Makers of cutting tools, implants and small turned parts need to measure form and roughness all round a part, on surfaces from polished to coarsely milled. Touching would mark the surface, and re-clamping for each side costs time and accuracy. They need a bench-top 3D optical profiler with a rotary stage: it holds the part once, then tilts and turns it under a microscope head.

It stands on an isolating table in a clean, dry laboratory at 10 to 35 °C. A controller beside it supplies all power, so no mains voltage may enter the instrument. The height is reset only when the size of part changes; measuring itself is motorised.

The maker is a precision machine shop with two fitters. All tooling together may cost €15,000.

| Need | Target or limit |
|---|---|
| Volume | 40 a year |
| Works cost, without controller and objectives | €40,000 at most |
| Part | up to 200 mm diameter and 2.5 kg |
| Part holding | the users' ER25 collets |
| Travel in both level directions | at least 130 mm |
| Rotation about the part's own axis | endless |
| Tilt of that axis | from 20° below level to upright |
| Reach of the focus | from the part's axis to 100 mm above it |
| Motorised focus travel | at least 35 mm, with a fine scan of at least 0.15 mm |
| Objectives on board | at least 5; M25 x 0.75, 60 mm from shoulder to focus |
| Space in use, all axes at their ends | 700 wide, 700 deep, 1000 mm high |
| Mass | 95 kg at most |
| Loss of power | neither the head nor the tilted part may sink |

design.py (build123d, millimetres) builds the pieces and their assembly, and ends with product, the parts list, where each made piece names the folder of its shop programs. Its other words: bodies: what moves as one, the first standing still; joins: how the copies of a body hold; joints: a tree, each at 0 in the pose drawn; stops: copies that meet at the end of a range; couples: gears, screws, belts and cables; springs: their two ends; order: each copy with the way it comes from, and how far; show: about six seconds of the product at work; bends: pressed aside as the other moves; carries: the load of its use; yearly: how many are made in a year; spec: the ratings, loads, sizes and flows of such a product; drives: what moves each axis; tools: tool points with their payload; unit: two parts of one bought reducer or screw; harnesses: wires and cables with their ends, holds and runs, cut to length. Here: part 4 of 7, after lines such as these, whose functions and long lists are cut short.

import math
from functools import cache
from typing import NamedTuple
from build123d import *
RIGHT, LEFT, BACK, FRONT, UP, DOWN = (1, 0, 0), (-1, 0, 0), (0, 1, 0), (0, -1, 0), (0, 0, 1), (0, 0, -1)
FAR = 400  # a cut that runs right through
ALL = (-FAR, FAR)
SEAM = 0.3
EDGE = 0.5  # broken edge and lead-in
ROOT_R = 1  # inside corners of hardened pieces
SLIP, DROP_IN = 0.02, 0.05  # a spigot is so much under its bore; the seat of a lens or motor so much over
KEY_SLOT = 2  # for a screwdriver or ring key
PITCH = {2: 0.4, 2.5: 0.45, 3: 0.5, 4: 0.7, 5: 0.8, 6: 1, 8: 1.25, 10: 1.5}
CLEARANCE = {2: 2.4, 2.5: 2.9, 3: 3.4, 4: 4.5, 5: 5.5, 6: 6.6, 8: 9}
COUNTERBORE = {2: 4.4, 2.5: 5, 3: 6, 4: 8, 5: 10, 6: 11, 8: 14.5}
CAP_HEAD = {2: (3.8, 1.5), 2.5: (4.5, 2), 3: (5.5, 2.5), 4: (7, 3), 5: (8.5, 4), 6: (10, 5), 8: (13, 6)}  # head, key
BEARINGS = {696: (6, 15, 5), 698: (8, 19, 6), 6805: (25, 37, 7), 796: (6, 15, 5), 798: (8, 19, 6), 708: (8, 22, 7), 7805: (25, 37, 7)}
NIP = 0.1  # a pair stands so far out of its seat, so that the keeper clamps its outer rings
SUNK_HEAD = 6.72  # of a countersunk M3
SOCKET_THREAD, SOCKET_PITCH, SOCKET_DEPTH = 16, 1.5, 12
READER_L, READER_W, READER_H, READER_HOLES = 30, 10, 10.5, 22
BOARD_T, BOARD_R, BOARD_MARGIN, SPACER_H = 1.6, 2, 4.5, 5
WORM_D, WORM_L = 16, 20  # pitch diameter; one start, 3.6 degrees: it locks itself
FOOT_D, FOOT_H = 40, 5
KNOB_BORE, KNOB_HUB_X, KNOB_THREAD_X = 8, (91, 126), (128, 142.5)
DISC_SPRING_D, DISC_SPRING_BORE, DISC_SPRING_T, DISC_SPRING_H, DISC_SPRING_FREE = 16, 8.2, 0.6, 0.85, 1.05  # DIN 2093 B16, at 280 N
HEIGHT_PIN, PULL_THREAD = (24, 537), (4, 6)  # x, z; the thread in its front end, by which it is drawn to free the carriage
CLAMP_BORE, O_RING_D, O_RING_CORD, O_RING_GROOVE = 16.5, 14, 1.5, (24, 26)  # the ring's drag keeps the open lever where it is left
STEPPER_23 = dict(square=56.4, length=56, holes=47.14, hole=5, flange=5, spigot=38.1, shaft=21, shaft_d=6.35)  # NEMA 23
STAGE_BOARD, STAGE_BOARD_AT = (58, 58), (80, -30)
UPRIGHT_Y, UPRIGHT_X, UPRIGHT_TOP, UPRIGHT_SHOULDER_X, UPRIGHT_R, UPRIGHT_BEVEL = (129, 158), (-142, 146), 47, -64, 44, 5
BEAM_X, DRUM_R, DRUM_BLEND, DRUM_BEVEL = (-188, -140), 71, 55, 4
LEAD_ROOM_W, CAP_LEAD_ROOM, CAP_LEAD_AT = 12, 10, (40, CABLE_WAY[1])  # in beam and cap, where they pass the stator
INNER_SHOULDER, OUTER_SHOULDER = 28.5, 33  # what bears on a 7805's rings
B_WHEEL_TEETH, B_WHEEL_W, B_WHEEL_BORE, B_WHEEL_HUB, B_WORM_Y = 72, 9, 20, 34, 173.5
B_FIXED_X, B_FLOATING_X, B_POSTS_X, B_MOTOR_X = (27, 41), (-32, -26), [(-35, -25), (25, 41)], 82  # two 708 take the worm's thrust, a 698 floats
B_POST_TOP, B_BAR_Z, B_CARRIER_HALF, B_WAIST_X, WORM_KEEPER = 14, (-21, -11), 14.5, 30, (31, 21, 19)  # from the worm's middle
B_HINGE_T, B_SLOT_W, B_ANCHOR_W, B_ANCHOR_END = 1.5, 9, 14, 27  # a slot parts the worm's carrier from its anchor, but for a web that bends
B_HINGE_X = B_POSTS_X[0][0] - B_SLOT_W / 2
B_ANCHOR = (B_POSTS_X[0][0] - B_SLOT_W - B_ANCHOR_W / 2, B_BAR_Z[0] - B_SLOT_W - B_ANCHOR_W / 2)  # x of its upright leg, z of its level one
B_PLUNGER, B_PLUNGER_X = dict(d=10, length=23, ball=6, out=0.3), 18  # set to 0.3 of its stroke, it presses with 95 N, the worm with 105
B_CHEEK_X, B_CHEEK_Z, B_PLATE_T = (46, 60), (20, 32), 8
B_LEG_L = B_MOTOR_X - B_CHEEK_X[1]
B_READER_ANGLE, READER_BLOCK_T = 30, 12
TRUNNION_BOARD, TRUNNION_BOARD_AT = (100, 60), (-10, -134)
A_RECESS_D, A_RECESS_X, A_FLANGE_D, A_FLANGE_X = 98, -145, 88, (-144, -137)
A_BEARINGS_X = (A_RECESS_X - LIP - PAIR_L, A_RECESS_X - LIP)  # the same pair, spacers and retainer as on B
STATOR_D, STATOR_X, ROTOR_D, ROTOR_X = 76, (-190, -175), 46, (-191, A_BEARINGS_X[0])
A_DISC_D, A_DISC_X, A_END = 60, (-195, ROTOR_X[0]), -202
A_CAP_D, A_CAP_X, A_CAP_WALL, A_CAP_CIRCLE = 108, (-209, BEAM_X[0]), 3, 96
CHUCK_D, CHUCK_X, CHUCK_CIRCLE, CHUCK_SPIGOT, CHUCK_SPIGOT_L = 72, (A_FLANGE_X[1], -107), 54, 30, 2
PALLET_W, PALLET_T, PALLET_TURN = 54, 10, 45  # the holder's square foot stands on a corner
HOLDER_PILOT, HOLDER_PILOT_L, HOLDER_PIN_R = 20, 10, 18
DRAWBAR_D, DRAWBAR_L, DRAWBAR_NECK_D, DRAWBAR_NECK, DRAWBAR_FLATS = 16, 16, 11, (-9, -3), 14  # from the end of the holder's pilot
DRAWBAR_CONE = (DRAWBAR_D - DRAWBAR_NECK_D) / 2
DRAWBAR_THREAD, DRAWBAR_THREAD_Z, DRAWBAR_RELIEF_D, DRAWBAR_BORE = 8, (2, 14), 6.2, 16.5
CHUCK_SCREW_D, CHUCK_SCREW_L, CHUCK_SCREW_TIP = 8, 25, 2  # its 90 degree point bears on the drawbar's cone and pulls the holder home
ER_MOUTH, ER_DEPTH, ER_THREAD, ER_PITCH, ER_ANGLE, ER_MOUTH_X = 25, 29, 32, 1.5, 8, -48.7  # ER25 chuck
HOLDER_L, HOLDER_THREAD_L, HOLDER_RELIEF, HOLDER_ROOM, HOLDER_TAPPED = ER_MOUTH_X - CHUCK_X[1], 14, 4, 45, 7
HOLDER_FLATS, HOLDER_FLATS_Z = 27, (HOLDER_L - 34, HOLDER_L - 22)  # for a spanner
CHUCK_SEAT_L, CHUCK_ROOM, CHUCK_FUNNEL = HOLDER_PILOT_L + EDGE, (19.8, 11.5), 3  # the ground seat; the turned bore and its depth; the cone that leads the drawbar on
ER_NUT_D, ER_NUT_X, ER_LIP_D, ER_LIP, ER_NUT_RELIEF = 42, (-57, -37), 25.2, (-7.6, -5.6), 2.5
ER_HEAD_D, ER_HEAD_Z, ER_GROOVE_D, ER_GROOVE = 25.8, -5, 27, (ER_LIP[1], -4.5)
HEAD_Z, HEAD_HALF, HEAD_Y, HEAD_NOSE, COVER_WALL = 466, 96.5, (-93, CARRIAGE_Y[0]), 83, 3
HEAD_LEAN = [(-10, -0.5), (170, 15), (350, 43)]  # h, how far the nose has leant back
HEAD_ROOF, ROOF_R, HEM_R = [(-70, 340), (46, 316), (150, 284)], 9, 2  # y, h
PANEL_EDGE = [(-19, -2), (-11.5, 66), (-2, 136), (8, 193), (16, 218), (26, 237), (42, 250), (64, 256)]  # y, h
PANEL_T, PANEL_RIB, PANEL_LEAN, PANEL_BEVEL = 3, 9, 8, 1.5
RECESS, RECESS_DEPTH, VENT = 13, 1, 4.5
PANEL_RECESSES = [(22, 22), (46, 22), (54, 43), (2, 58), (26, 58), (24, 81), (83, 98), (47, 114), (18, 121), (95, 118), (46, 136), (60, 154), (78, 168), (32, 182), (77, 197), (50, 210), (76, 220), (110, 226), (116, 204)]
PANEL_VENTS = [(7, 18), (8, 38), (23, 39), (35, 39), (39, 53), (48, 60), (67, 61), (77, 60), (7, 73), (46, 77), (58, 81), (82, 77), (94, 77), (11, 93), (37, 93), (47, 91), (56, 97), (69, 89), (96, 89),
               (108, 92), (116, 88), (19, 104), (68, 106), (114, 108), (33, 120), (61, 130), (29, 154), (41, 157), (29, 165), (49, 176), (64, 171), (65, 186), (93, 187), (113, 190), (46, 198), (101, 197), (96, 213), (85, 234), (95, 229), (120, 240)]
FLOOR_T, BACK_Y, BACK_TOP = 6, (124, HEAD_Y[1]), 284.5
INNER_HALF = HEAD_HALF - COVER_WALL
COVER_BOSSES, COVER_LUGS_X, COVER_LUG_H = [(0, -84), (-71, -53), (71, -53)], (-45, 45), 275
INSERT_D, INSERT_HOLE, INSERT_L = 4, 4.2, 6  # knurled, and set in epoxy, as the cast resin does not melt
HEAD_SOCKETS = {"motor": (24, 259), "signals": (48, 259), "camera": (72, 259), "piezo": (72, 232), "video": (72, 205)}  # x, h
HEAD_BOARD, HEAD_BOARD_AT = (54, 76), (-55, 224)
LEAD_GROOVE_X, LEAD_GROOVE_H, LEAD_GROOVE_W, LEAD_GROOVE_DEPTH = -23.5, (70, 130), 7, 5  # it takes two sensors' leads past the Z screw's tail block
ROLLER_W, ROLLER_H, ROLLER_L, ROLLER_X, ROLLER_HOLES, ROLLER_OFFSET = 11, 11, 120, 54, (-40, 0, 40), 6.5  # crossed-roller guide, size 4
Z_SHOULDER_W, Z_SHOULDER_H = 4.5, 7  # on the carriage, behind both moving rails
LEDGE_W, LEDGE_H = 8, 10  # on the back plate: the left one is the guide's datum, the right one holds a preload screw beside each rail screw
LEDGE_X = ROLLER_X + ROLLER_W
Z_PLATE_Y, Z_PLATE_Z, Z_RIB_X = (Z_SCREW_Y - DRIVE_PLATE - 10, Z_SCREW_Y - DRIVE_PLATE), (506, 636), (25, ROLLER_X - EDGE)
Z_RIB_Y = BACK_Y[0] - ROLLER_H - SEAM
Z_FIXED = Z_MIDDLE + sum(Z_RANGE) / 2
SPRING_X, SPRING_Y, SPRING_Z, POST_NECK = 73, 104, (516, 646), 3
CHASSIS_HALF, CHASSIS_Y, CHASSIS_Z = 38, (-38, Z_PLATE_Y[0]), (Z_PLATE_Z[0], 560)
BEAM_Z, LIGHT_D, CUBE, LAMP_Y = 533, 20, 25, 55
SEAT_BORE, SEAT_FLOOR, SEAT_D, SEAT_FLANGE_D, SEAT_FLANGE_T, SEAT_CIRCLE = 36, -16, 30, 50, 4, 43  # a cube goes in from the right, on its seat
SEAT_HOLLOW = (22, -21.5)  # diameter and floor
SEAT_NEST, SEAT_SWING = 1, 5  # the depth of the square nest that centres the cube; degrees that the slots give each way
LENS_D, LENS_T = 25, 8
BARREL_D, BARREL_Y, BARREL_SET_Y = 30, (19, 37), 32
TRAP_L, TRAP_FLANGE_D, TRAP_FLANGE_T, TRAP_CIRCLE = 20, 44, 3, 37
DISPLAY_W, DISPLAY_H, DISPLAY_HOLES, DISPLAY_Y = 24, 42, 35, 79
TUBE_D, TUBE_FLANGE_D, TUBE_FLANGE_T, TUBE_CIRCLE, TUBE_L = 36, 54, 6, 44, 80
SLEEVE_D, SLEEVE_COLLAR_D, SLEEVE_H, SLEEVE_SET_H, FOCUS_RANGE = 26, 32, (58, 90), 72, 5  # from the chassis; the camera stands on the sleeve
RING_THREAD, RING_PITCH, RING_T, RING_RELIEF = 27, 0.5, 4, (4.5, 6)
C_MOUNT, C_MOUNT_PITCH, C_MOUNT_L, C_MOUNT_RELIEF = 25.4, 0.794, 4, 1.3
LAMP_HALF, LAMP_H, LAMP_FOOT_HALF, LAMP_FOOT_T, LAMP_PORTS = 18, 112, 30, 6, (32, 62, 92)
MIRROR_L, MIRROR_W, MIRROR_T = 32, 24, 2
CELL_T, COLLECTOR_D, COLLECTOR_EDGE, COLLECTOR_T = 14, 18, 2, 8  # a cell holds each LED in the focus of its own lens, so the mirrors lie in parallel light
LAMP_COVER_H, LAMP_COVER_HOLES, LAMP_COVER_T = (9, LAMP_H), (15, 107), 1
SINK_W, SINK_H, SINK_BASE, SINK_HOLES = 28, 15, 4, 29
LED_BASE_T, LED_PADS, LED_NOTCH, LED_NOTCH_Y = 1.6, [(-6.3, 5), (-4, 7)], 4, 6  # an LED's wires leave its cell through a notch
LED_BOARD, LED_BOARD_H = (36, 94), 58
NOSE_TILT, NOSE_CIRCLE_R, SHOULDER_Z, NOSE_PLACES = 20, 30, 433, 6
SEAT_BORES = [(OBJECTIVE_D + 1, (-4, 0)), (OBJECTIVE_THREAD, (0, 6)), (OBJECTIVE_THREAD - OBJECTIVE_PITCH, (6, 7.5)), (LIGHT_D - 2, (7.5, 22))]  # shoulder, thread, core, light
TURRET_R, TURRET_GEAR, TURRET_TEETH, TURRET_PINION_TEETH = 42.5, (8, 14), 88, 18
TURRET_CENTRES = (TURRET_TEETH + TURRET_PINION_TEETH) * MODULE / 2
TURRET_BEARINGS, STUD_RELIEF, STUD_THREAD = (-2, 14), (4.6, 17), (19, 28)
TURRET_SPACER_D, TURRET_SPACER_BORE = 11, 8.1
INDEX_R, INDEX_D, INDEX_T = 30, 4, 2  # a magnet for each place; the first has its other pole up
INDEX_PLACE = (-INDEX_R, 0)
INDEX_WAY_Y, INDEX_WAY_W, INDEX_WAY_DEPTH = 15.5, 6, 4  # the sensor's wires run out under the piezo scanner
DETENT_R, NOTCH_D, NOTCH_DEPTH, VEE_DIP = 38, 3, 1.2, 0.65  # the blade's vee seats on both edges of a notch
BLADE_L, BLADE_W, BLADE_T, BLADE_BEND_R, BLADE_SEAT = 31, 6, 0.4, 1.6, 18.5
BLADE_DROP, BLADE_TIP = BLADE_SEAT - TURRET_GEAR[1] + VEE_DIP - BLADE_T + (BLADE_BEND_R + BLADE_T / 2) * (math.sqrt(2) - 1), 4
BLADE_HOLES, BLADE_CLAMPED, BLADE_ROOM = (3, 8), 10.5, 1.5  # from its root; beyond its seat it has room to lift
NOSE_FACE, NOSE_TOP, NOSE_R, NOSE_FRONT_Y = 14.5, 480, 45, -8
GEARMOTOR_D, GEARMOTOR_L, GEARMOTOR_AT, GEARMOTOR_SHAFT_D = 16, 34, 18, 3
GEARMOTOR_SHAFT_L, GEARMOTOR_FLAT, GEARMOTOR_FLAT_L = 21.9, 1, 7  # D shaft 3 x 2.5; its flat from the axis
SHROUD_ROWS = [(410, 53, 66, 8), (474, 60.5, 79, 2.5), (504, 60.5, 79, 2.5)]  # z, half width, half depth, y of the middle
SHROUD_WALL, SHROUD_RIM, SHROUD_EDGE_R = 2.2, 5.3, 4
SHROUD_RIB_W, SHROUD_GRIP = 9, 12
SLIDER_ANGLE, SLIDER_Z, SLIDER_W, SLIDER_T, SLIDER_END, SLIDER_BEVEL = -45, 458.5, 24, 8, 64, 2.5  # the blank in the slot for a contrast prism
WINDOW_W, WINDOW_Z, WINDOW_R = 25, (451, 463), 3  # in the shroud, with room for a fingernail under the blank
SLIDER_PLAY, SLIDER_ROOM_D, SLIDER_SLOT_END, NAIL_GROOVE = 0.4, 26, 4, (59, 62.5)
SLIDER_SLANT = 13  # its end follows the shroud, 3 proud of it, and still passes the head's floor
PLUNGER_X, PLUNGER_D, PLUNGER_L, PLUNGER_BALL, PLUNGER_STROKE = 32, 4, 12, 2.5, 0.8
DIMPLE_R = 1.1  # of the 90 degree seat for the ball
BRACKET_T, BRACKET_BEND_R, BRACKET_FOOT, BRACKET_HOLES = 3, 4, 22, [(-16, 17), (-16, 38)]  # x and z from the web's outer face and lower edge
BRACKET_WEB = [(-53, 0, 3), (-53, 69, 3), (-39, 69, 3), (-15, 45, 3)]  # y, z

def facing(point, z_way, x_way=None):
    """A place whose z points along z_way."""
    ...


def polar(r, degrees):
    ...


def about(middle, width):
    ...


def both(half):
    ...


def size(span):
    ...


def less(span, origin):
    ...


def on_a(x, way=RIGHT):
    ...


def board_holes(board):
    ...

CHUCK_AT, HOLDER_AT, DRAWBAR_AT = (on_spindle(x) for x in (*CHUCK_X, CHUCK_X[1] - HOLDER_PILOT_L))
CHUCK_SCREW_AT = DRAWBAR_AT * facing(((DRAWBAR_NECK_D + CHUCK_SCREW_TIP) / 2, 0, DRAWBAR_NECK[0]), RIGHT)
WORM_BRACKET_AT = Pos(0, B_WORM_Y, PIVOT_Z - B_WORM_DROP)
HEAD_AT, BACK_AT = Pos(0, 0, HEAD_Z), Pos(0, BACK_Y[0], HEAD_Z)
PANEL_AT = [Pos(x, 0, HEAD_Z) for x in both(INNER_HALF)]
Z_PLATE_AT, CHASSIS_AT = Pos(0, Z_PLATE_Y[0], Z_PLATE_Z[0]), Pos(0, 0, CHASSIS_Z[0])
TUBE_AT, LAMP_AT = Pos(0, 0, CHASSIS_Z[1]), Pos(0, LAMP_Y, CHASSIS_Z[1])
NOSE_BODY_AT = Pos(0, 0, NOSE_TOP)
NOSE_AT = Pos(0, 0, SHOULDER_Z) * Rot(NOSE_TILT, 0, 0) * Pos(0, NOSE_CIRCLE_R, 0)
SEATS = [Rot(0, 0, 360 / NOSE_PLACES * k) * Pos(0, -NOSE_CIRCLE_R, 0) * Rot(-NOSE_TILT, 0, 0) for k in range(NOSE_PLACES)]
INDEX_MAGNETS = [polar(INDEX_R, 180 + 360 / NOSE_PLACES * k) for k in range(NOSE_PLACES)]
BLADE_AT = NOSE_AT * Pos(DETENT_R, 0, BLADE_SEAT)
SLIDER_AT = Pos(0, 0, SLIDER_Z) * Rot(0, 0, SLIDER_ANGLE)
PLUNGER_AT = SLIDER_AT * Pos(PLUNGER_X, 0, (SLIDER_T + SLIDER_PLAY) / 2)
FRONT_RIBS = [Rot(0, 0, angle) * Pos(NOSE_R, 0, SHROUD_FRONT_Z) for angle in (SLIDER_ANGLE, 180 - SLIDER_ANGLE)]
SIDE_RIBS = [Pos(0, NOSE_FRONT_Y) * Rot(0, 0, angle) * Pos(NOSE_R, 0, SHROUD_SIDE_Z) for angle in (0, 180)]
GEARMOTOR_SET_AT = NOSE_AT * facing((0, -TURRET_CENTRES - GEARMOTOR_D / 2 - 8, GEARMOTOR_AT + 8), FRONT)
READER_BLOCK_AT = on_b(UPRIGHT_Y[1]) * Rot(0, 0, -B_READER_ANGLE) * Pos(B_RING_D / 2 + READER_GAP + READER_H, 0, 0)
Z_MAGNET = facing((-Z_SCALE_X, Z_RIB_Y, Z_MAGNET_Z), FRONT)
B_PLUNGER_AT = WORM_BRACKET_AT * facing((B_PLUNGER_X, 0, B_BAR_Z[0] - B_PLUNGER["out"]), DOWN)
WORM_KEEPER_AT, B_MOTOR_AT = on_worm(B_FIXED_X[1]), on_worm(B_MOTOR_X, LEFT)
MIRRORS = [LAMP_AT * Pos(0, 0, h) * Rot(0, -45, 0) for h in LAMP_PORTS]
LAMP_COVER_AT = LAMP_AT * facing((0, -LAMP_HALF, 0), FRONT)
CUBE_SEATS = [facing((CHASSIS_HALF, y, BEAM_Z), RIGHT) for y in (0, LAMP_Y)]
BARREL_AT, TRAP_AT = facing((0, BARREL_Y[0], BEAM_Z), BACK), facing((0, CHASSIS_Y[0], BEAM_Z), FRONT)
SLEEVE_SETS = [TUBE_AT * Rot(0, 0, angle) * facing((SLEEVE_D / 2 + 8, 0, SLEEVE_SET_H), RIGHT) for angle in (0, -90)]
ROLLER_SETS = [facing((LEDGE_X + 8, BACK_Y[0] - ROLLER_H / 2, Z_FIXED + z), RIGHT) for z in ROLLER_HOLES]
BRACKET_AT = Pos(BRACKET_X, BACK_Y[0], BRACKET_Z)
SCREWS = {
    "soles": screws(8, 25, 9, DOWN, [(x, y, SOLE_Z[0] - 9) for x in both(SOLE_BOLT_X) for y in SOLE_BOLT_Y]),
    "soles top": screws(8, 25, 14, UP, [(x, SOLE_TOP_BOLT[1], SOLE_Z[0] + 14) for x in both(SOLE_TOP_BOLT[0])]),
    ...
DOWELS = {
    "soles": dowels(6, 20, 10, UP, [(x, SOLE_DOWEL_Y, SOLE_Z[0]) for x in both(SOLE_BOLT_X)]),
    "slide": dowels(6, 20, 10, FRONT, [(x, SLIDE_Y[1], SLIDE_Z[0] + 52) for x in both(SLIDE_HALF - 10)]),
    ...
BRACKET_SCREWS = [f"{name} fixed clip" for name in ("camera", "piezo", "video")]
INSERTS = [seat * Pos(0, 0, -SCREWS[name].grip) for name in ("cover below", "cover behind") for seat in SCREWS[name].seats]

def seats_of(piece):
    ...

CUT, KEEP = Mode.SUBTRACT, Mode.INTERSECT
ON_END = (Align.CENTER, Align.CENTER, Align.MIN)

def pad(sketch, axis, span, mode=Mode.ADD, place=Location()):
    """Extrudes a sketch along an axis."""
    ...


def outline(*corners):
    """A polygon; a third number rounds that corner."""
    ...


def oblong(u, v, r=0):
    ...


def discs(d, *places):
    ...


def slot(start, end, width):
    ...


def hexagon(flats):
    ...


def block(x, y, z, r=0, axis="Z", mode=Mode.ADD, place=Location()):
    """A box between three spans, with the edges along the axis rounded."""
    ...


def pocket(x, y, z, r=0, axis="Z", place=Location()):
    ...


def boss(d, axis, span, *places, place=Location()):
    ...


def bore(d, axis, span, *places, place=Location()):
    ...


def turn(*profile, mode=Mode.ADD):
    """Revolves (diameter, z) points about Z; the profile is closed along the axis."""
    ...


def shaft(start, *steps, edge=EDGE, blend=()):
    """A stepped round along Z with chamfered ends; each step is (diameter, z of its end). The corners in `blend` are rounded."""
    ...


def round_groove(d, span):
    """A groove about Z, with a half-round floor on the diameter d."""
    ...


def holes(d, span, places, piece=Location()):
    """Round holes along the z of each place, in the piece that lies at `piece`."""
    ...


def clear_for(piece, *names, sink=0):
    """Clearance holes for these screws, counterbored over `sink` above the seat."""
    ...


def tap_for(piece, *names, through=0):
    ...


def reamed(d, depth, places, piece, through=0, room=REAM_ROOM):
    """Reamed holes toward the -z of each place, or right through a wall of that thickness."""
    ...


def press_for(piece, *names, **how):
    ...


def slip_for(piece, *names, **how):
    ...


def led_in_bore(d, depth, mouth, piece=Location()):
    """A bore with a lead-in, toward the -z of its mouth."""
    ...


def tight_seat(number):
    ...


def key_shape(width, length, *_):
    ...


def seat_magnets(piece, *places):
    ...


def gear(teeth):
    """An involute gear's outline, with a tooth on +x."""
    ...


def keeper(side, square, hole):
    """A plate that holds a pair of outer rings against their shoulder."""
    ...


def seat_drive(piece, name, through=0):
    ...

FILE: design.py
def make_worm_bracket():
    """The carrier swings on a web in the pitch line, which takes the worm's thrust without play. The trough under the worm is packed with grease.

    Both bearing seats and the cheeks' dowel holes are cut in one set-up, from the motor's end.
    """
    foot, low, wide, (shoulder, end) = UPRIGHT_Y[1] - B_WORM_Y, B_BAR_Z[0], B_CHEEK_Z[1], B_CHEEK_X
    left, bottom = less(B_ANCHOR, B_ANCHOR_W / 2)
    under, over = ((B_HINGE_X, z) for z in about(WORM_D / 2, B_SLOT_W + B_HINGE_T))
    knee = (B_HINGE_X, low - B_SLOT_W / 2)
    with BuildPart() as bracket:
        pad(outline((left, bottom), (B_ANCHOR_END, bottom), (B_ANCHOR_END, low), (B_WAIST_X, low, 9), (shoulder, -wide), (end, -wide), (end, wide), (shoulder, wide),
                    (B_WAIST_X, B_POST_TOP, 9), (left, B_POST_TOP)), "Y", (foot, B_CARRIER_HALF))
        for way in ((under, knee), (knee, (B_ANCHOR_END, knee[1])), (over, (B_HINGE_X, FAR))):
            pad(slot(*way, B_SLOT_W), "Y", ALL, CUT)
        pad(outline(knee, (B_WAIST_X, knee[1]), (B_WAIST_X, -FAR), (FAR, -FAR), (FAR, FAR), (B_HINGE_X, FAR)), "Y", (foot, -B_CARRIER_HALF), CUT)  # clear of the upright
        pocket((B_POSTS_X[0][1], B_POSTS_X[1][0]), ALL, (B_BAR_Z[1], FAR), 4.5, "Y")
        pocket((B_FIXED_X[1] - NIP, FAR), ALL, both(B_CHEEK_Z[0]), 4.25, "Y")
        led_in_bore(tight_seat(708), size(B_FIXED_X), WORM_KEEPER_AT, WORM_BRACKET_AT)
        bore(BEARINGS[698][1], "X", (B_FLOATING_X[0] - 1 - EDGE, B_FIXED_X[0]))
        holes(B_PLUNGER["d"], (0, FAR), [B_PLUNGER_AT], WORM_BRACKET_AT)
        clear_for(WORM_BRACKET_AT, "worm bracket", sink=B_CARRIER_HALF)
        tap_for(WORM_BRACKET_AT, "worm keeper", "b cheeks")
        press_for(WORM_BRACKET_AT, "b cheeks")
    return bracket.part


def make_b_motor_plate():
    """Its legs are dowelled to the worm bracket's cheeks; z = 0 is the motor's face."""
    with BuildPart() as plate:
        block(both(B_CHEEK_Z[1]), both(STEPPER_23["square"] / 2), (0, B_PLATE_T), 3)
        for way in (-1, 1):
            block(sorted(way * x for x in B_CHEEK_Z), both(B_CARRIER_HALF), (B_PLATE_T, B_LEG_L), 1)
        bore(STEPPER_23["spigot"] + DROP_IN, "Z", ALL)  # NEMA 23 mount
        tap_for(B_MOTOR_AT, "b motor", through=B_PLATE_T)
        clear_for(B_MOTOR_AT, "b cheeks", sink=B_PLATE_T)
        slip_for(B_MOTOR_AT, "b cheeks")
    return plate.part


def make_reader_block():
    """x = 0 carries the read head, with its window toward the ring. The gap is set with a feeler."""
    with BuildPart() as holder:
        block((0, READER_BLOCK_T), both(READER_L / 2), (0, READER_W + EDGE), 1)
        clear_for(READER_BLOCK_AT, "reader block", sink=READER_W)
        tap_for(READER_BLOCK_AT, "b reader")
    return holder.part


def make_worm_keeper():
    return keeper(*WORM_KEEPER)


# ======== A axis, along z toward the work
def make_spindle():
    """z = 0 is the face that takes the chuck."""
    face = A_FLANGE_X[1]
    with BuildPart() as spindle:
        shaft(A_END - face, (BEARINGS[7805][0], A_BEARINGS_X[1] - face), (INNER_SHOULDER, A_FLANGE_X[0] - face), (A_FLANGE_D, 0))
        led_in_bore(CHUCK_SPIGOT, CHUCK_SPIGOT_L + EDGE, Location())
        tap_for(CHUCK_AT, "chuck", through=size(A_FLANGE_X))
    return spindle.part


def make_labyrinth_ring():
    with BuildPart() as ring:
        shaft(0, (A_RECESS_D + 0.08, BEAM_X[1] - A_RECESS_X - 1))
        bore(A_FLANGE_D + 0.6, "Z", ALL)
    return ring.part


def make_motor_cap():
    depth = size(A_CAP_X)
    with BuildPart() as cap:
        turn((A_CAP_D - 4, -depth), (A_CAP_D, 2 - depth), (A_CAP_D, 0))
        bore(STATOR_D + 8, "Z", (A_CAP_WALL - depth, 0))
        bore(LEAD_ROOM_W, "Z", (-CAP_LEAD_ROOM, 0), CAP_LEAD_AT)
        clear_for(on_a(A_CAP_X[1]), "a cap", sink=depth)
        tap_for(on_a(A_CAP_X[1]), "a reader", through=A_CAP_WALL)
    return cap.part


def make_chuck():
    length = size(CHUCK_X)
    with BuildPart() as chuck:
        shaft(-CHUCK_SPIGOT_L, (CHUCK_SPIGOT - SLIP, 0), (CHUCK_D, length), blend=[(CHUCK_SPIGOT - SLIP, 0)])
        bore(DRAWBAR_BORE, "Z", ALL)
        holes(CHUCK_SCREW_D, (0, CHUCK_D), [CHUCK_SCREW_AT], CHUCK_AT)
        turn((DRAWBAR_BORE, length - CHUCK_ROOM[1] - CHUCK_FUNNEL), (CHUCK_ROOM[0], length - CHUCK_ROOM[1]), (CHUCK_ROOM[0], length), mode=CUT)
        led_in_bore(HOLDER_PILOT, CHUCK_SEAT_L, Pos(0, 0, length))
        clear_for(CHUCK_AT, "chuck")
        with BuildPart(mode=Mode.PRIVATE) as counterbore:
            turn((COUNTERBORE[SCREWS["chuck"].d], 0, EDGE), (COUNTERBORE[SCREWS["chuck"].d], length))
        with Locations([CHUCK_AT.inverse() * seat for seat in SCREWS["chuck"].seats]):
            add(counterbore.part, mode=CUT)
        press_for(CHUCK_AT, "holder")
    return chuck.part


def make_drawbar():
    """It stays in its holder, which comes off after two turns of the chuck's screw; z = 0 lies on the holder's pilot."""
    root, collar = DRAWBAR_NECK
    with BuildPart() as drawbar:
        shaft(-DRAWBAR_L, (DRAWBAR_D, root - DRAWBAR_CONE), (DRAWBAR_NECK_D, collar), (DRAWBAR_D, 0), (DRAWBAR_RELIEF_D, DRAWBAR_THREAD_Z[0]), (DRAWBAR_THREAD, DRAWBAR_THREAD_Z[1]), edge=1)
        turn((DRAWBAR_D, root - DRAWBAR_CONE), (DRAWBAR_NECK_D, root))
        for side in (-1, 1):
            pocket((side * DRAWBAR_FLATS / 2, side * DRAWBAR_D), ALL, (collar, 0))
    return drawbar.part


def er_taper(depth):
    return ER_MOUTH - 2 * depth * math.tan(math.radians(ER_ANGLE))

def make_collet_holder():
    """z = 0 is the face that lies on the chuck."""
    threaded = HOLDER_L - HOLDER_THREAD_L
    with BuildPart() as holder:
        shaft(-HOLDER_PILOT_L, (HOLDER_PILOT - SLIP, 0), (CHUCK_D, PALLET_T), (ER_THREAD, HOLDER_L), blend=[(HOLDER_PILOT - SLIP, 0), (ER_THREAD, PALLET_T)])
        block(both(PALLET_W / 2), both(PALLET_W / 2), ALL, mode=KEEP)
        round_groove(ER_THREAD - 2 * ER_PITCH, (threaded - HOLDER_RELIEF, threaded))
        turn((er_taper(ER_DEPTH), HOLDER_L - HOLDER_ROOM, ROOT_R), (er_taper(ER_DEPTH), HOLDER_L - ER_DEPTH), (ER_MOUTH, HOLDER_L), mode=CUT)  # ER25 chuck
        bore(DRAWBAR_THREAD - PITCH[DRAWBAR_THREAD], "Z", ALL)
        bore(DRAWBAR_THREAD, "Z", (-HOLDER_PILOT_L, HOLDER_TAPPED))
        for side in (-1, 1):
            pocket(ALL, (side * HOLDER_FLATS / 2, side * ER_THREAD), HOLDER_FLATS_Z, ROOT_R, "X")
        slip_for(HOLDER_AT, "holder")
    return holder.part


def make_collet_nut():
    """ER25 nut; z = 0 is its front."""
    length = size(ER_NUT_X)
    with BuildPart() as nut:
        turn((ER_NUT_D - 2, -length), (ER_NUT_D, 1 - length), (ER_NUT_D, -4), (ER_NUT_D - 8, 0))
        bore(ER_THREAD, "Z", (-length, ER_LIP[0]))
        bore(ER_THREAD + EDGE, "Z", (ER_LIP[0] - ER_NUT_RELIEF, ER_LIP[0]))
        bore(ER_LIP_D, "Z", ER_LIP)  # the lip draws the collet out; the standard's is eccentric
        bore(ER_GROOVE_D, "Z", ER_GROOVE)
        turn((ER_HEAD_D, ER_HEAD_Z), (20, 0), mode=CUT)  # 30 degree seat
        for k in range(6):
            pocket((ER_NUT_D / 2 - 2.5, FAR), both(3), (-11, 0), 1.6, place=Rot(0, 0, 60 * k))
    return nut.part


# ======== Head
def head_plan(lean, inset, rear):
    half, start = HEAD_HALF - inset, HEAD_Y[0] + HEAD_NOSE + lean
    with BuildSketch() as plan:
        with BuildLine():
            EllipticalCenterArc((0, start), half, HEAD_NOSE - inset, 180, arc_size=180)
            Polyline((half, start), (half, rear), (-half, rear), (-half, start))
        make_face()
    return plan.sketch


def head_body(inset=0.0):
    """The cover's outer form, or the room that lies `inset` inside it and is open at the back."""
    with BuildPart() as body:
        loft([Plane.XY.offset(h) * head_plan(lean, inset, HEAD_Y[1] + inset) for h, lean in HEAD_LEAN])
        with BuildSketch(Plane.YZ):
            with BuildLine():
                roof = ThreePointArc(*[(y, h - inset) for y, h in HEAD_ROOF])
                Polyline(roof @ 1, (HEAD_ROOF[-1][0], FAR), (HEAD_ROOF[0][0], FAR), roof @ 0)
            make_face()
        extrude(amount=FAR, both=True, mode=CUT)
        fillet(body.faces().sort_by(Axis.Z)[-1].edges().sort_by(Axis.Y)[:-1], ROOF_R - inset)
    return body.part


def panel_outline(gap=0.0, rear=HEAD_Y[1]):
    edge = [(y - gap, h + gap) for y, h in PANEL_EDGE]
    with BuildSketch() as panel:
        with BuildLine():
            Spline(edge, tangents=[polar(1, 84), (1, 0)])
            Polyline(edge[-1], (rear, edge[-1][1]), (rear, edge[0][1]), edge[0])
        make_face()
        fillet(panel.vertices().sort_by_distance((rear, 0, 0))[0], 7)
    return panel.sketch


def make_head_cover():
    with BuildPart() as cover:
        add(head_body())
        pocket(ALL, ALL, (-FAR, 0))
        fillet(cover.faces().sort_by(Axis.Z)[0].edges().sort_by(Axis.Y)[:-1], HEM_R)
        add(head_body(COVER_WALL), mode=CUT)
        pad(panel_outline(SEAM, FAR), "X", ALL, CUT)
        boss(13, "Z", (FLOOR_T, FLOOR_T + 12), *COVER_BOSSES)
        for x in COVER_LUGS_X:
            pad(outline((BACK_Y[0] - 12, COVER_LUG_H - 6), (BACK_Y[0], COVER_LUG_H - 6), (BACK_Y[0], BACK_TOP + 7), (BACK_Y[0] - 12, BACK_TOP + 11)), "X", about(x, 10))
        holes(INSERT_HOLE, (-INSERT_L - 2, 0), INSERTS, HEAD_AT)
    return cover.part


def panel_squares(side, radius, places):
    skew = side / 2 * math.tan(math.radians(PANEL_LEAN))
    square = outline(*[(u * side / 2 + v * skew, v * side / 2, radius) for u, v in ((-1, -1), (1, -1), (1, 1), (-1, 1))])
    with BuildSketch() as squares, Locations(places):
        add(square)
    return squares.sketch


@cache
def make_right_panel():
    """x = 0 is its inner face."""
    with BuildPart() as panel:
        pad(panel_outline(), "X", (0, PANEL_T))
        chamfer(panel.faces().sort_by(Axis.X)[-1].edges().sort_by_distance((0, HEAD_Y[1], 0))[:3], PANEL_BEVEL)  # below and behind
        rib, corner, top = PANEL_RIB + 1, BACK_Y[0], PANEL_EDGE[-1][1] - 22
        pad(outline((-8, FLOOR_T), (corner, FLOOR_T), (corner, top), (corner - rib, top), (corner - rib, FLOOR_T + rib, 6), (-8, FLOOR_T + rib)), "X", (-PANEL_RIB, 0))
        pad(panel_squares(RECESS, 1.6, PANEL_RECESSES), "X", (PANEL_T - RECESS_DEPTH, PANEL_T), CUT)
        pad(panel_squares(VENT, 1.1, PANEL_VENTS), "X", (-EDGE, PANEL_T), CUT)
        tap_for(PANEL_AT[1], "panels below", "panels behind")
    return panel.part


def make_left_panel():
    with BuildPart() as panel:
        add(make_right_panel())
        mirror(about=Plane.YZ, mode=Mode.REPLACE)
    return panel.part


def shroud_section(half_width, half_depth, y, inset=0.0):
    with BuildSketch() as section, Locations((0, y)):
        Ellipse(half_depth - inset, half_width - inset, rotation=90)
    return section.sketch


def make_head_floor():
    with BuildPart() as floor:
        pad(head_plan(0, COVER_WALL + 0.8, HEAD_Y[1]), "Z", (0, FLOOR_T))
        chamfer(floor.edges().group_by(Axis.Y)[-1].sort_by(Axis.Z)[0], 2)
        pad(shroud_section(*SHROUD_ROWS[-1][1:], -1), "Z", ALL, CUT)
        clear_for(HEAD_AT, "floor", "panels below", "cover below", sink=FLOOR_T)
    return floor.part


def make_back_plate():
    thickness = size(BACK_Y)
    with BuildPart() as plate:
        half = INNER_HALF - 0.2
        pad(outline((-half, FLOOR_T), (half, FLOOR_T), (half, BACK_TOP, 7), (-half, BACK_TOP, 7)), "Y", (0, thickness))
        for start in (-LEDGE_X - LEDGE_W, LEDGE_X + EDGE):
            block((start, start + LEDGE_W), (-LEDGE_H, 0), about(Z_FIXED - HEAD_Z, ROLLER_L))
        holes(4, (-LEDGE_W, LEDGE_W), ROLLER_SETS, BACK_AT)
        clear_for(BACK_AT, "panels behind", "cover behind", sink=thickness)
        pad(slot(*[(LEAD_GROOVE_X, h) for h in LEAD_GROOVE_H], LEAD_GROOVE_W), "Y", (0, LEAD_GROOVE_DEPTH), CUT)
        tap_for(BACK_AT, "floor", "fixed rollers", "z switches", "head board", "cable bracket", "signals clip", "link fixed clip", "head earth")
        tap_for(BACK_AT, "head", through=thickness)
        seat_drive(BACK_AT, "z")
        slip_for(BACK_AT, "head")
        bore(SOCKET_THREAD, "Y", ALL, *HEAD_SOCKETS.values())
        bore(4, "Y", ALL, (SPRING_X, SPRING_Z[1] - HEAD_Z))
    return plate.part


def bracket_web(start):
    return outline((start, 0), *BRACKET_WEB, (start, BRACKET_WEB[-1][1]))


def bracket_foot(start):
    return outline((start, 0), (-BRACKET_FOOT, 0, 3), (-BRACKET_FOOT, BRACKET_WEB[-1][1], 3), (start, BRACKET_WEB[-1][1]))


def make_cable_bracket():
    """It carries the fixed clamps of the camera's, piezo's and video loops, in line with their sockets, so that no plug feels Z's travel."""
    bend = BRACKET_BEND_R + BRACKET_T
    with BuildPart() as bracket:
        pad((discs(2 * bend) - discs(2 * BRACKET_BEND_R)) & oblong((0, bend), (0, bend)), "Z", (0, BRACKET_WEB[-1][1]), place=Pos(-bend, -bend))
        pad(bracket_web(-bend), "X", (-BRACKET_T, 0))
        pad(bracket_foot(-bend), "Y", (-BRACKET_T, 0))
        clear_for(BRACKET_AT, "cable bracket")
        tap_for(BRACKET_AT, *BRACKET_SCREWS, through=BRACKET_T)
    return bracket.part


def make_z_carriage():
    height, rib = size(Z_PLATE_Z), Z_RIB_Y - Z_PLATE_Y[0]
    with BuildPart() as carriage:
        block(both(Z_RIB_X[1]), (0, rib), (0, height))
        for side in (-1, 1):
            block(sorted(side * (ROLLER_X - ROLLER_W - x) for x in (0, Z_SHOULDER_W)), (rib, rib + Z_SHOULDER_H), (0, height))
        pocket(both(Z_RIB_X[0]), (size(Z_PLATE_Y), rib), ALL)
        clear_for(Z_PLATE_AT, "moving rollers", "z plate", "chassis", sink=size(Z_PLATE_Y))
        tap_for(Z_PLATE_AT, "link clip")
        seat_magnets(Z_PLATE_AT, Z_MAGNET)
        bore(4, "X", Z_RIB_X, (SPRING_Y - Z_PLATE_Y[0], SPRING_Z[0] - Z_PLATE_Z[0]))
    return carriage.part


def make_optical_chassis():
    """Seats, trap, tube, lamp and display shut all its bores against dust."""
    height, beam = size(CHASSIS_Z), BEAM_Z - CHASSIS_Z[0]
    with BuildPart() as chassis:
        block(both(CHASSIS_HALF), CHASSIS_Y, (0, height), 3)
        for seat in CUBE_SEATS:
            led_in_bore(SEAT_BORE, CHASSIS_HALF - SEAT_FLOOR, seat, CHASSIS_AT)
        led_in_bore(BARREL_D, LAMP_Y - CHASSIS_Y[0], TRAP_AT, CHASSIS_AT)
        bore(LIGHT_D + 3, "Y", (LAMP_Y, FAR), (0, beam))
        bore(LIGHT_D, "Z", ALL)
        bore(LIGHT_D, "Z", (beam, height), (0, LAMP_Y))
        pocket(both(DISPLAY_W / 2 + 2), (DISPLAY_Y, FAR), ALL)
        bore(5, "X", (-FAR, 0), (BARREL_SET_Y, beam))
        tap_for(CHASSIS_AT, "chassis", "display", "tube", "lamp", "piezo", "cube seats", "trap", "piezo clip", "video clip")
    return chassis.part


def make_cube_seat():
    """A cube is cemented into the nest at its inner end. It is turned by its slot until the beam runs true, and then screwed fast."""
    floor = CUBE / 2 - CHASSIS_HALF
    with BuildPart() as seat:
        shaft(floor - SEAT_NEST, (SEAT_D, -8), (SEAT_BORE - SLIP, 0), (SEAT_FLANGE_D, SEAT_FLANGE_T))
        pocket(about(0, CUBE + DROP_IN), about(0, CUBE + DROP_IN), (-FAR, floor))
        bore(SEAT_HOLLOW[0], "Z", (SEAT_HOLLOW[1], FAR))
        pocket(ALL, both(KEY_SLOT), (SEAT_FLANGE_T - 1.5, FAR))
        with BuildSketch(), PolarLocations(0, 3, 90):
            SlotArc(Edge.make_circle(SEAT_CIRCLE / 2, start_angle=-SEAT_SWING, end_angle=SEAT_SWING), CLEARANCE[3])
        extrude(amount=SEAT_FLANGE_T, mode=CUT)
    return seat.part


def make_light_trap():
    """Its black cone swallows the half of the lamp's light that runs straight through the splitter."""
    with BuildPart() as trap:
        shaft(-4, (BARREL_D - SEAM, 0), (TRAP_FLANGE_D, TRAP_FLANGE_T))
        turn((1, -TRAP_L), (BARREL_D - 2, -4))
        clear_for(TRAP_AT, "trap")
    return trap.part


def lens_cell():
    """The bore for the light, with a lens's seat and the thread of its ring at z = 0."""
    bore(LIGHT_D + 1, "Z", ALL)
    bore(LENS_D + DROP_IN, "Z", (0, RING_T + LENS_T))
    bore(RING_THREAD, "Z", (0, RING_RELIEF[0]))
    bore(RING_THREAD + SEAM, "Z", RING_RELIEF)


def make_lens_barrel():
    """It slides in the chassis to focus the microdisplay, and a set screw locks it."""
    with BuildPart() as barrel:
        shaft(0, (BARREL_D - SLIP, size(BARREL_Y)))
        lens_cell()
    return barrel.part


def make_camera_tube():
    with BuildPart() as tube:
        shaft(0, (TUBE_FLANGE_D, TUBE_FLANGE_T), (TUBE_D, TUBE_L))
        lens_cell()
        led_in_bore(SLEEVE_D, TUBE_L - SLEEVE_H[0] + FOCUS_RANGE, Pos(0, 0, TUBE_L))
        holes(4, (-SLEEVE_D / 2, 0), SLEEVE_SETS, TUBE_AT)
        clear_for(TUBE_AT, "tube")
    return tube.part


def make_focus_sleeve():
    """It slides and turns in the tube until the camera's pixels lie on the microdisplay's; z = 0 is the camera's flange."""
    with BuildPart() as sleeve:
        shaft(-size(SLEEVE_H), (SLEEVE_D - SLIP, TUBE_L + FOCUS_RANGE - SLEEVE_H[1]), (SLEEVE_COLLAR_D, 0), (C_MOUNT - C_MOUNT_RELIEF, C_MOUNT_RELIEF), (C_MOUNT, C_MOUNT_L))  # C-mount
        bore(LIGHT_D + 1, "Z", ALL)
    return sleeve.part


def make_lens_ring():
    with BuildPart() as ring:
        shaft(EDGE, (RING_THREAD, RING_T), edge=0.3)
        bore(LIGHT_D + 2, "Z", ALL)
        pocket(both(KEY_SLOT / 2), ALL, (0, 1.5))
    return ring.part


def make_lamp_housing():
    with BuildPart() as lamp:
        block(both(LAMP_HALF), both(LAMP_HALF), (0, LAMP_H))
        block(both(LAMP_FOOT_HALF), both(LAMP_HALF), (0, LAMP_FOOT_T))
        bore(LIGHT_D, "Z", ALL)
        bore(LENS_D + DROP_IN, "Z", (0, 2 + LENS_T))
        bore(LIGHT_D, "X", (0, FAR), *[(0, h) for h in LAMP_PORTS])
        for mirror_at in MIRRORS:
            pocket(both(MIRROR_L / 2 + 3), (-FAR, MIRROR_W / 2), (0, 6), 2.9, "Y", LAMP_AT.inverse() * mirror_at)
        tap_for(LAMP_AT, "sinks", "led board")
        tap_for(LAMP_AT, "lamp cover", through=LAMP_HALF)
        clear_for(LAMP_AT, "lamp")
    return lamp.part


def make_lamp_cover():
    """It shuts the mirrors' slots against dust and stray light."""
    with BuildPart() as cover:
        block(both(LAMP_HALF), LAMP_COVER_H, (0, LAMP_COVER_T), 2)
        clear_for(LAMP_COVER_AT, "lamp cover")
    return cover.part


def make_collector_cell():
    """z = 0 lies on the lamp housing; the lens is cemented in from there, with its flat side to the LED."""
    with BuildPart() as cell:
        block(both(LAMP_HALF), both(SINK_W / 2), (0, CELL_T))
        bore(COLLECTOR_D - 1.5, "Z", ALL)
        bore(COLLECTOR_D + DROP_IN, "Z", (0, COLLECTOR_EDGE))
        bore(LIGHT_D, "Z", (2 * COLLECTOR_EDGE, CELL_T))
        pocket((-FAR, 0), about(LED_NOTCH_Y, LED_NOTCH), (CELL_T - LED_NOTCH, CELL_T))
        bore(CLEARANCE[3], "Z", ALL, *[(x, 0) for x in both(SINK_HOLES / 2)])
    return cell.part


def make_heat_sink():
    with BuildPart() as sink:
        block(both(LAMP_HALF), both(SINK_W / 2), (0, SINK_BASE))
        with BuildSketch(), GridLocations(5, 0, 5, 1):
            Rectangle(2, SINK_W)
        extrude(amount=SINK_H)
        bore(CLEARANCE[3], "Z", ALL, *[(x, 0) for x in both(SINK_HOLES / 2)])
    return sink.part


def make_nosepiece_body():
    """z = 0 is the face that lies on the piezo scanner."""
    here = NOSE_BODY_AT.inverse()
    nose, slider, height = here * NOSE_AT, here * SLIDER_AT, SLIDER_T + SLIDER_PLAY
    with BuildPart() as body:
        pad(slot((0, NOSE_FRONT_Y), (0, NOSE_CIRCLE_R - 8), 2 * NOSE_R), "Z", (-60, 0))
        for flat in FRONT_RIBS:
            pocket((0, FAR), ALL, ALL, place=here * flat)
        pad(slot(*[(y, 0) for y in both((SLIDER_W - SLIDER_T) / 2)], height), "X", (SLIDER_SLOT_END, FAR), CUT, slider)
        bore(SLIDER_ROOM_D, "Z", about(0, height), place=slider)
        holes(PLUNGER_D, (0, FAR), [PLUNGER_AT], NOSE_BODY_AT)
        pocket(ALL, ALL, (-FAR, NOSE_FACE), place=nose)
        boss(11.4, "Z", (TURRET_BEARINGS[1], NOSE_FACE), place=nose)
        bore(LIGHT_D, "Z", ALL)
        reamed(BEARINGS[798][0], STUD_RELIEF[1] + EDGE, [NOSE_AT * Rot(180, 0, 0)], NOSE_BODY_AT)
        bore(6, "Z", ALL, place=nose)
        pocket((DETENT_R - BLADE_W, FAR), (-BLADE_L - 3, 8), (0, BLADE_SEAT), 3, place=nose)
        pocket((DETENT_R - BLADE_W, FAR), (BLADE_CLAMPED - BLADE_L, 8), (0, BLADE_SEAT + BLADE_ROOM), 3, place=nose)
        bore(INDEX_D + 0.1, "Z", ALL, INDEX_PLACE, place=nose)
        pad(slot((-INDEX_R, INDEX_WAY_Y), (-FAR, INDEX_WAY_Y), INDEX_WAY_W), "Z", (-INDEX_WAY_DEPTH, 0), CUT)
        bore(GEARMOTOR_D + DROP_IN, "Z", (GEARMOTOR_AT, FAR), (0, -TURRET_CENTRES), place=nose)
        bore(7, "Z", ALL, (0, -TURRET_CENTRES), place=nose)
        holes(4, (-10, NOSE_R), [GEARMOTOR_SET_AT], NOSE_BODY_AT)
        clear_for(NOSE_BODY_AT, "nosepiece", sink=NOSE_R)
        tap_for(NOSE_BODY_AT, "shroud front", "shroud sides", "blade")
    return body.part


def make_prism_slider():
    """A blank with a clear hole, which shuts the slot against dust; z = 0 is its middle, on the optical axis."""
    top = SLIDER_T / 2
    with BuildPart() as slider:
        pad(discs(SLIDER_W) + oblong((0, SLIDER_END + SLIDER_W), both(SLIDER_W / 2)), "Z", both(top))
        chamfer([edge for edge in slider.edges().filter_by(Plane.XY) if edge.center().X < SLIDER_END - 1], SLIDER_BEVEL)
        bore(LIGHT_D - 2, "Z", ALL)
        pocket((SLIDER_END, FAR), ALL, ALL, place=Rot(0, 0, SLIDER_SLANT))
        pocket(NAIL_GROOVE, ALL, (-top, 1.5 - top), place=Rot(0, 0, SLIDER_SLANT))
        with Locations((PLUNGER_X, 0, top - DIMPLE_R)):
            Cone(0, DIMPLE_R, DIMPLE_R, align=ON_END, mode=CUT)
    return slider.part


def turret_blank(rim_d):
    cone = [(2 * r, round((r - NOSE_CIRCLE_R) * math.tan(math.radians(NOSE_TILT)) - 1.5, 1)) for r in (14, TURRET_R)]
    _, outside, width = BEARINGS[798]
    with BuildPart() as blank:
        turn(*cone, (2 * TURRET_R, TURRET_GEAR[0]), *[(rim_d, z) for z in TURRET_GEAR])
        bore(outside - 3, "Z", ALL)
        led_in_bore(tight_seat(798), TURRET_BEARINGS[0] + width - cone[0][1], facing((0, 0, cone[0][1]), DOWN))
        led_in_bore(tight_seat(798), width, Pos(0, 0, TURRET_BEARINGS[1]))
    return blank.part


def make_turret():
    with BuildPart() as turret:
        add(turret_blank(2 * TURRET_R - 4))
        pad(gear(TURRET_TEETH) - discs(2 * TURRET_R - 6), "Z", TURRET_GEAR)
        for d, span in SEAT_BORES:
            holes(d, span, SEATS)
        with Locations((0, 0, TURRET_GEAR[1] - NOTCH_DEPTH + NOTCH_D / 2)), PolarLocations(DETENT_R, NOSE_PLACES):  # the detent's notches
            Cylinder(NOTCH_D / 2, BLADE_W, rotation=(0, 90, 0), mode=CUT)
            with Locations([(x, 0) for x in both(BLADE_W / 2)]):
                Sphere(NOTCH_D / 2, rotation=(0, 90, 0), mode=CUT)
        bore(INDEX_D + 0.1, "Z", (TURRET_GEAR[1] - INDEX_T, FAR), *INDEX_MAGNETS)
    return turret.part


def make_detent_blade():
    """z = 0 is its seat; the vee at y = 0 drops into the turret's notches."""
    middle = -BLADE_T / 2
    with BuildPart() as blade:
        with BuildSketch(Plane.YZ):
            with BuildLine():
                FilletPolyline((-BLADE_L, middle), (-BLADE_DROP, middle), (0, middle - BLADE_DROP), (BLADE_TIP, middle - BLADE_DROP + BLADE_TIP), radius=BLADE_BEND_R - middle)
            trace(line_width=BLADE_T)
        extrude(amount=BLADE_W / 2, both=True)
        clear_for(BLADE_AT, "blade")
    return blade.part


def make_turret_stud():
    start = TURRET_BEARINGS[0] - 4
    with BuildPart() as stud:
        shaft(start, (11.4, TURRET_BEARINGS[0]), (BEARINGS[798][0] - 0.01, STUD_RELIEF[1]), (STUD_RELIEF[0], STUD_THREAD[0]), (6, STUD_THREAD[1]))
        pocket(both(KEY_SLOT / 2), ALL, (start, start + 2))
    return stud.part


def make_bearing_spacer():
    """Ground to the gap between the inner rings, measured with the outer ones pressed home, so that the turret's bearings keep their preload."""
    return round_part(TURRET_SPACER_D, size(TURRET_BEARINGS) - 2 * BEARINGS[798][2], TURRET_SPACER_BORE)


def pinion_hole():
    return discs(GEARMOTOR_SHAFT_D + DROP_IN) & oblong(ALL, (-FAR, GEARMOTOR_FLAT + DROP_IN / 2))


def make_turret_pinion():
    """It slips onto the shaft's flat and is held by retaining compound, as the gearhead bears no pressing."""
    with BuildPart() as pinion:
        pad(gear(TURRET_PINION_TEETH), "Z", (0, size(TURRET_GEAR)))
        pad(pinion_hole(), "Z", ALL, CUT)
    return pinion.part


def shroud_body(inset=0.0):
    with BuildPart() as body:
        loft([Plane.XY.offset(z - NOSE_TOP) * shroud_section(*row, inset) for z, *row in SHROUD_ROWS], ruled=True)
        pocket(ALL, ALL, (-FAR, SHROUD_RIM + inset), place=NOSE_BODY_AT.inverse() * NOSE_AT)
        fillet(body.faces().filter_by(GeomType.PLANE).sort_by(Axis.Z)[0].edges(), SHROUD_EDGE_R - inset)
    return body.part


def shroud_casting():
    """z = 0 is the nosepiece body's top. The ribs run down to the floor, so that the core draws upward."""
    here = NOSE_BODY_AT.inverse()
    with BuildPart() as shroud:
        add(shroud_body())
        with BuildPart(mode=CUT):
            add(shroud_body(SHROUD_WALL))
            for rib in FRONT_RIBS + SIDE_RIBS:
                pad(slot((0, -FAR), (0, 0), SHROUD_RIB_W), "X", (0, FAR), CUT, here * rib)
        bore(2 * TURRET_R + 4, "Z", (0, SHROUD_RIM + SHROUD_WALL + EDGE), place=here * NOSE_AT)
        pocket((0, FAR), both(WINDOW_W / 2), less(WINDOW_Z, SLIDER_Z), WINDOW_R, "X", here * SLIDER_AT)
        clear_for(NOSE_BODY_AT, "shroud front", sink=SHROUD_GRIP)
    return shroud.part


def make_shroud():
    with BuildPart() as shroud:
        add(shroud_casting())
        clear_for(NOSE_BODY_AT, "shroud sides", sink=SHROUD_GRIP)
    return shroud.part


def bare_board(board):
    with BuildPart() as card:
        block(both(board[0] / 2), both(board[1] / 2), (0, BOARD_T), BOARD_R)
        bore(3.2, "Z", ALL, *board_holes(board))
    return card.part


def make_trunnion_board():
    return bare_board(TRUNNION_BOARD)


def make_head_board():
    return bare_board(HEAD_BOARD)


def make_led_board():
    return bare_board(LED_BOARD)


def make_stage_board():
    return bare_board(STAGE_BOARD)


# ======== Bought parts
@cache
def cap_screw(d, length):
    head, key = CAP_HEAD[d]
    with BuildPart() as screw:
        shaft(-length, (d, 0), (head, d), edge=d / 10)
        pad(hexagon(key), "Z", (0.45 * d, d), CUT)
    return screw.part


def cap_screws(d, length):
    return copies(cap_screw(d, length), seats_of(f"Screw M{d}x{length}"))


def dowel_places(piece):
    return [seat * Pos(0, 0, -pins.held) for pins in DOWELS.values() if pins.piece == piece for seat in pins.seats]


def dowel_pins(d, length):
    return copies(round_part(d, length, edge=d / 10), dowel_places(f"Dowel {d}x{length}"))


def pull_dowel(pins):
    with BuildPart() as pin:
        shaft(0, (pins.d, pins.length), edge=pins.d / 10)
        bore(PULL_THREAD[0], "Z", (0, PULL_THREAD[1]))
    return pin.part


def sunk_screw():
    with BuildPart() as screw:
        turn((3, -8), (3, (3 - SUNK_HEAD) / 2), (SUNK_HEAD, 0))
        pad(hexagon(2), "Z", (-1.3, 0), CUT)
    return screw.part


def button_screw():
    with BuildPart() as screw:
        turn((3, -8), (3, 0), (5.7, 0), (5.7, 0.25), (5.2, 0.65), (2.4, 1.65))
        pad(hexagon(2), "Z", (0.5, 2), CUT)
    return screw.part


def thumb_screw():
    with BuildPart() as screw:
        shaft(-8, (3, 0), (12, 2.5), edge=0.4)
        pad(hexagon(2.5), "Z", (0.7, 3), CUT)
    return screw.part


def set_screw(d, length):
    with BuildPart() as screw:
        shaft(-length, (d, 0))
        pad(hexagon(d / 2), "Z", (-d / 2, 0), CUT)
    return screw.part


def cone_screw():
    """z = 0 is its point."""
    with BuildPart() as screw:
        turn((CHUCK_SCREW_TIP, 0), (CHUCK_SCREW_D, (CHUCK_SCREW_D - CHUCK_SCREW_TIP) / 2), (CHUCK_SCREW_D, CHUCK_SCREW_L - EDGE), (CHUCK_SCREW_D - 2 * EDGE, CHUCK_SCREW_L))
        pad(hexagon(CHUCK_SCREW_D / 2), "Z", (CHUCK_SCREW_L - 5, FAR), CUT)
    return screw.part


def ball_plunger(d, length, ball, out):
    """z = 0 is the end from which the ball stands out."""
    with BuildPart() as plunger:
        shaft(0, (d, length))
        pad(hexagon(d / 2), "Z", (length - d / 2, FAR), CUT)
        with Locations((0, 0, ball / 2 - out)):
            Sphere(ball / 2)
    return plunger.part


def o_ring():
    with BuildPart() as ring:
        Torus((O_RING_D + O_RING_CORD) / 2, O_RING_CORD / 2)
    return ring.part


def hex_nut(d, flats, height):
    with BuildPart() as nut:
        pad(hexagon(flats), "Z", (0, height))
        bore(d, "Z", ALL)
    return nut.part


def nylon_nut():
    with BuildPart() as nut:
        pad(hexagon(13), "Z", (0, 6.8))
        turn((12.2, 6.8), (10.4, 9.2))
        bore(KNOB_BORE, "Z", ALL)
    return nut.part


def disc_spring():
    """Pressed to its fitted height; z = 0 lies on its inner edge."""
    inside, outside = DISC_SPRING_BORE / 2, DISC_SPRING_D / 2
    with BuildPart() as spring:
        revolve(Plane.XZ * outline((inside, 0), (outside, DISC_SPRING_H - DISC_SPRING_T), (outside, DISC_SPRING_H), (inside, DISC_SPRING_T)), Axis.Z)
    return spring.part

def locknut(d, outside, height):
    with BuildPart() as nut:
        turn((outside - 5, 0), (outside, 1.5), (outside, height))
        bore(d, "Z", ALL)
        for k in range(4):
            pocket((outside / 2 - 2, FAR), both(2.5), ALL, place=Rot(0, 0, 90 * k))
    return nut.part


def round_part(d, length, hole=0, edge=0.2):
    """A pin, magnet, bush, spacer or ring that stands on z = 0."""
    with BuildPart() as part:
        shaft(0, (d, length), edge=edge)
        if hole:
            bore(hole, "Z", ALL)
    return part.part


def foot():
    with BuildPart() as rubber:
        shaft(-FOOT_H, (FOOT_D, 0))
    return rubber.part


def insert():
    with BuildPart() as brass:
        boss(INSERT_D, "Z", (-INSERT_L, 0))
        bore(3, "Z", ALL)
    return brass.part


def inner_ring(number):
    inside, outside, width = BEARINGS[number]
    return round_part(inside + 0.32 * (outside - inside), width, inside)


def outer_ring(number):
    inside, outside, width = BEARINGS[number]
    return round_part(outside, width, inside + 0.32 * (outside - inside) + 0.1)


def parallel_key(sizes):
    with BuildPart() as key:
        pad(key_shape(*sizes), "Z", (0, sizes[0]))
    return key.part
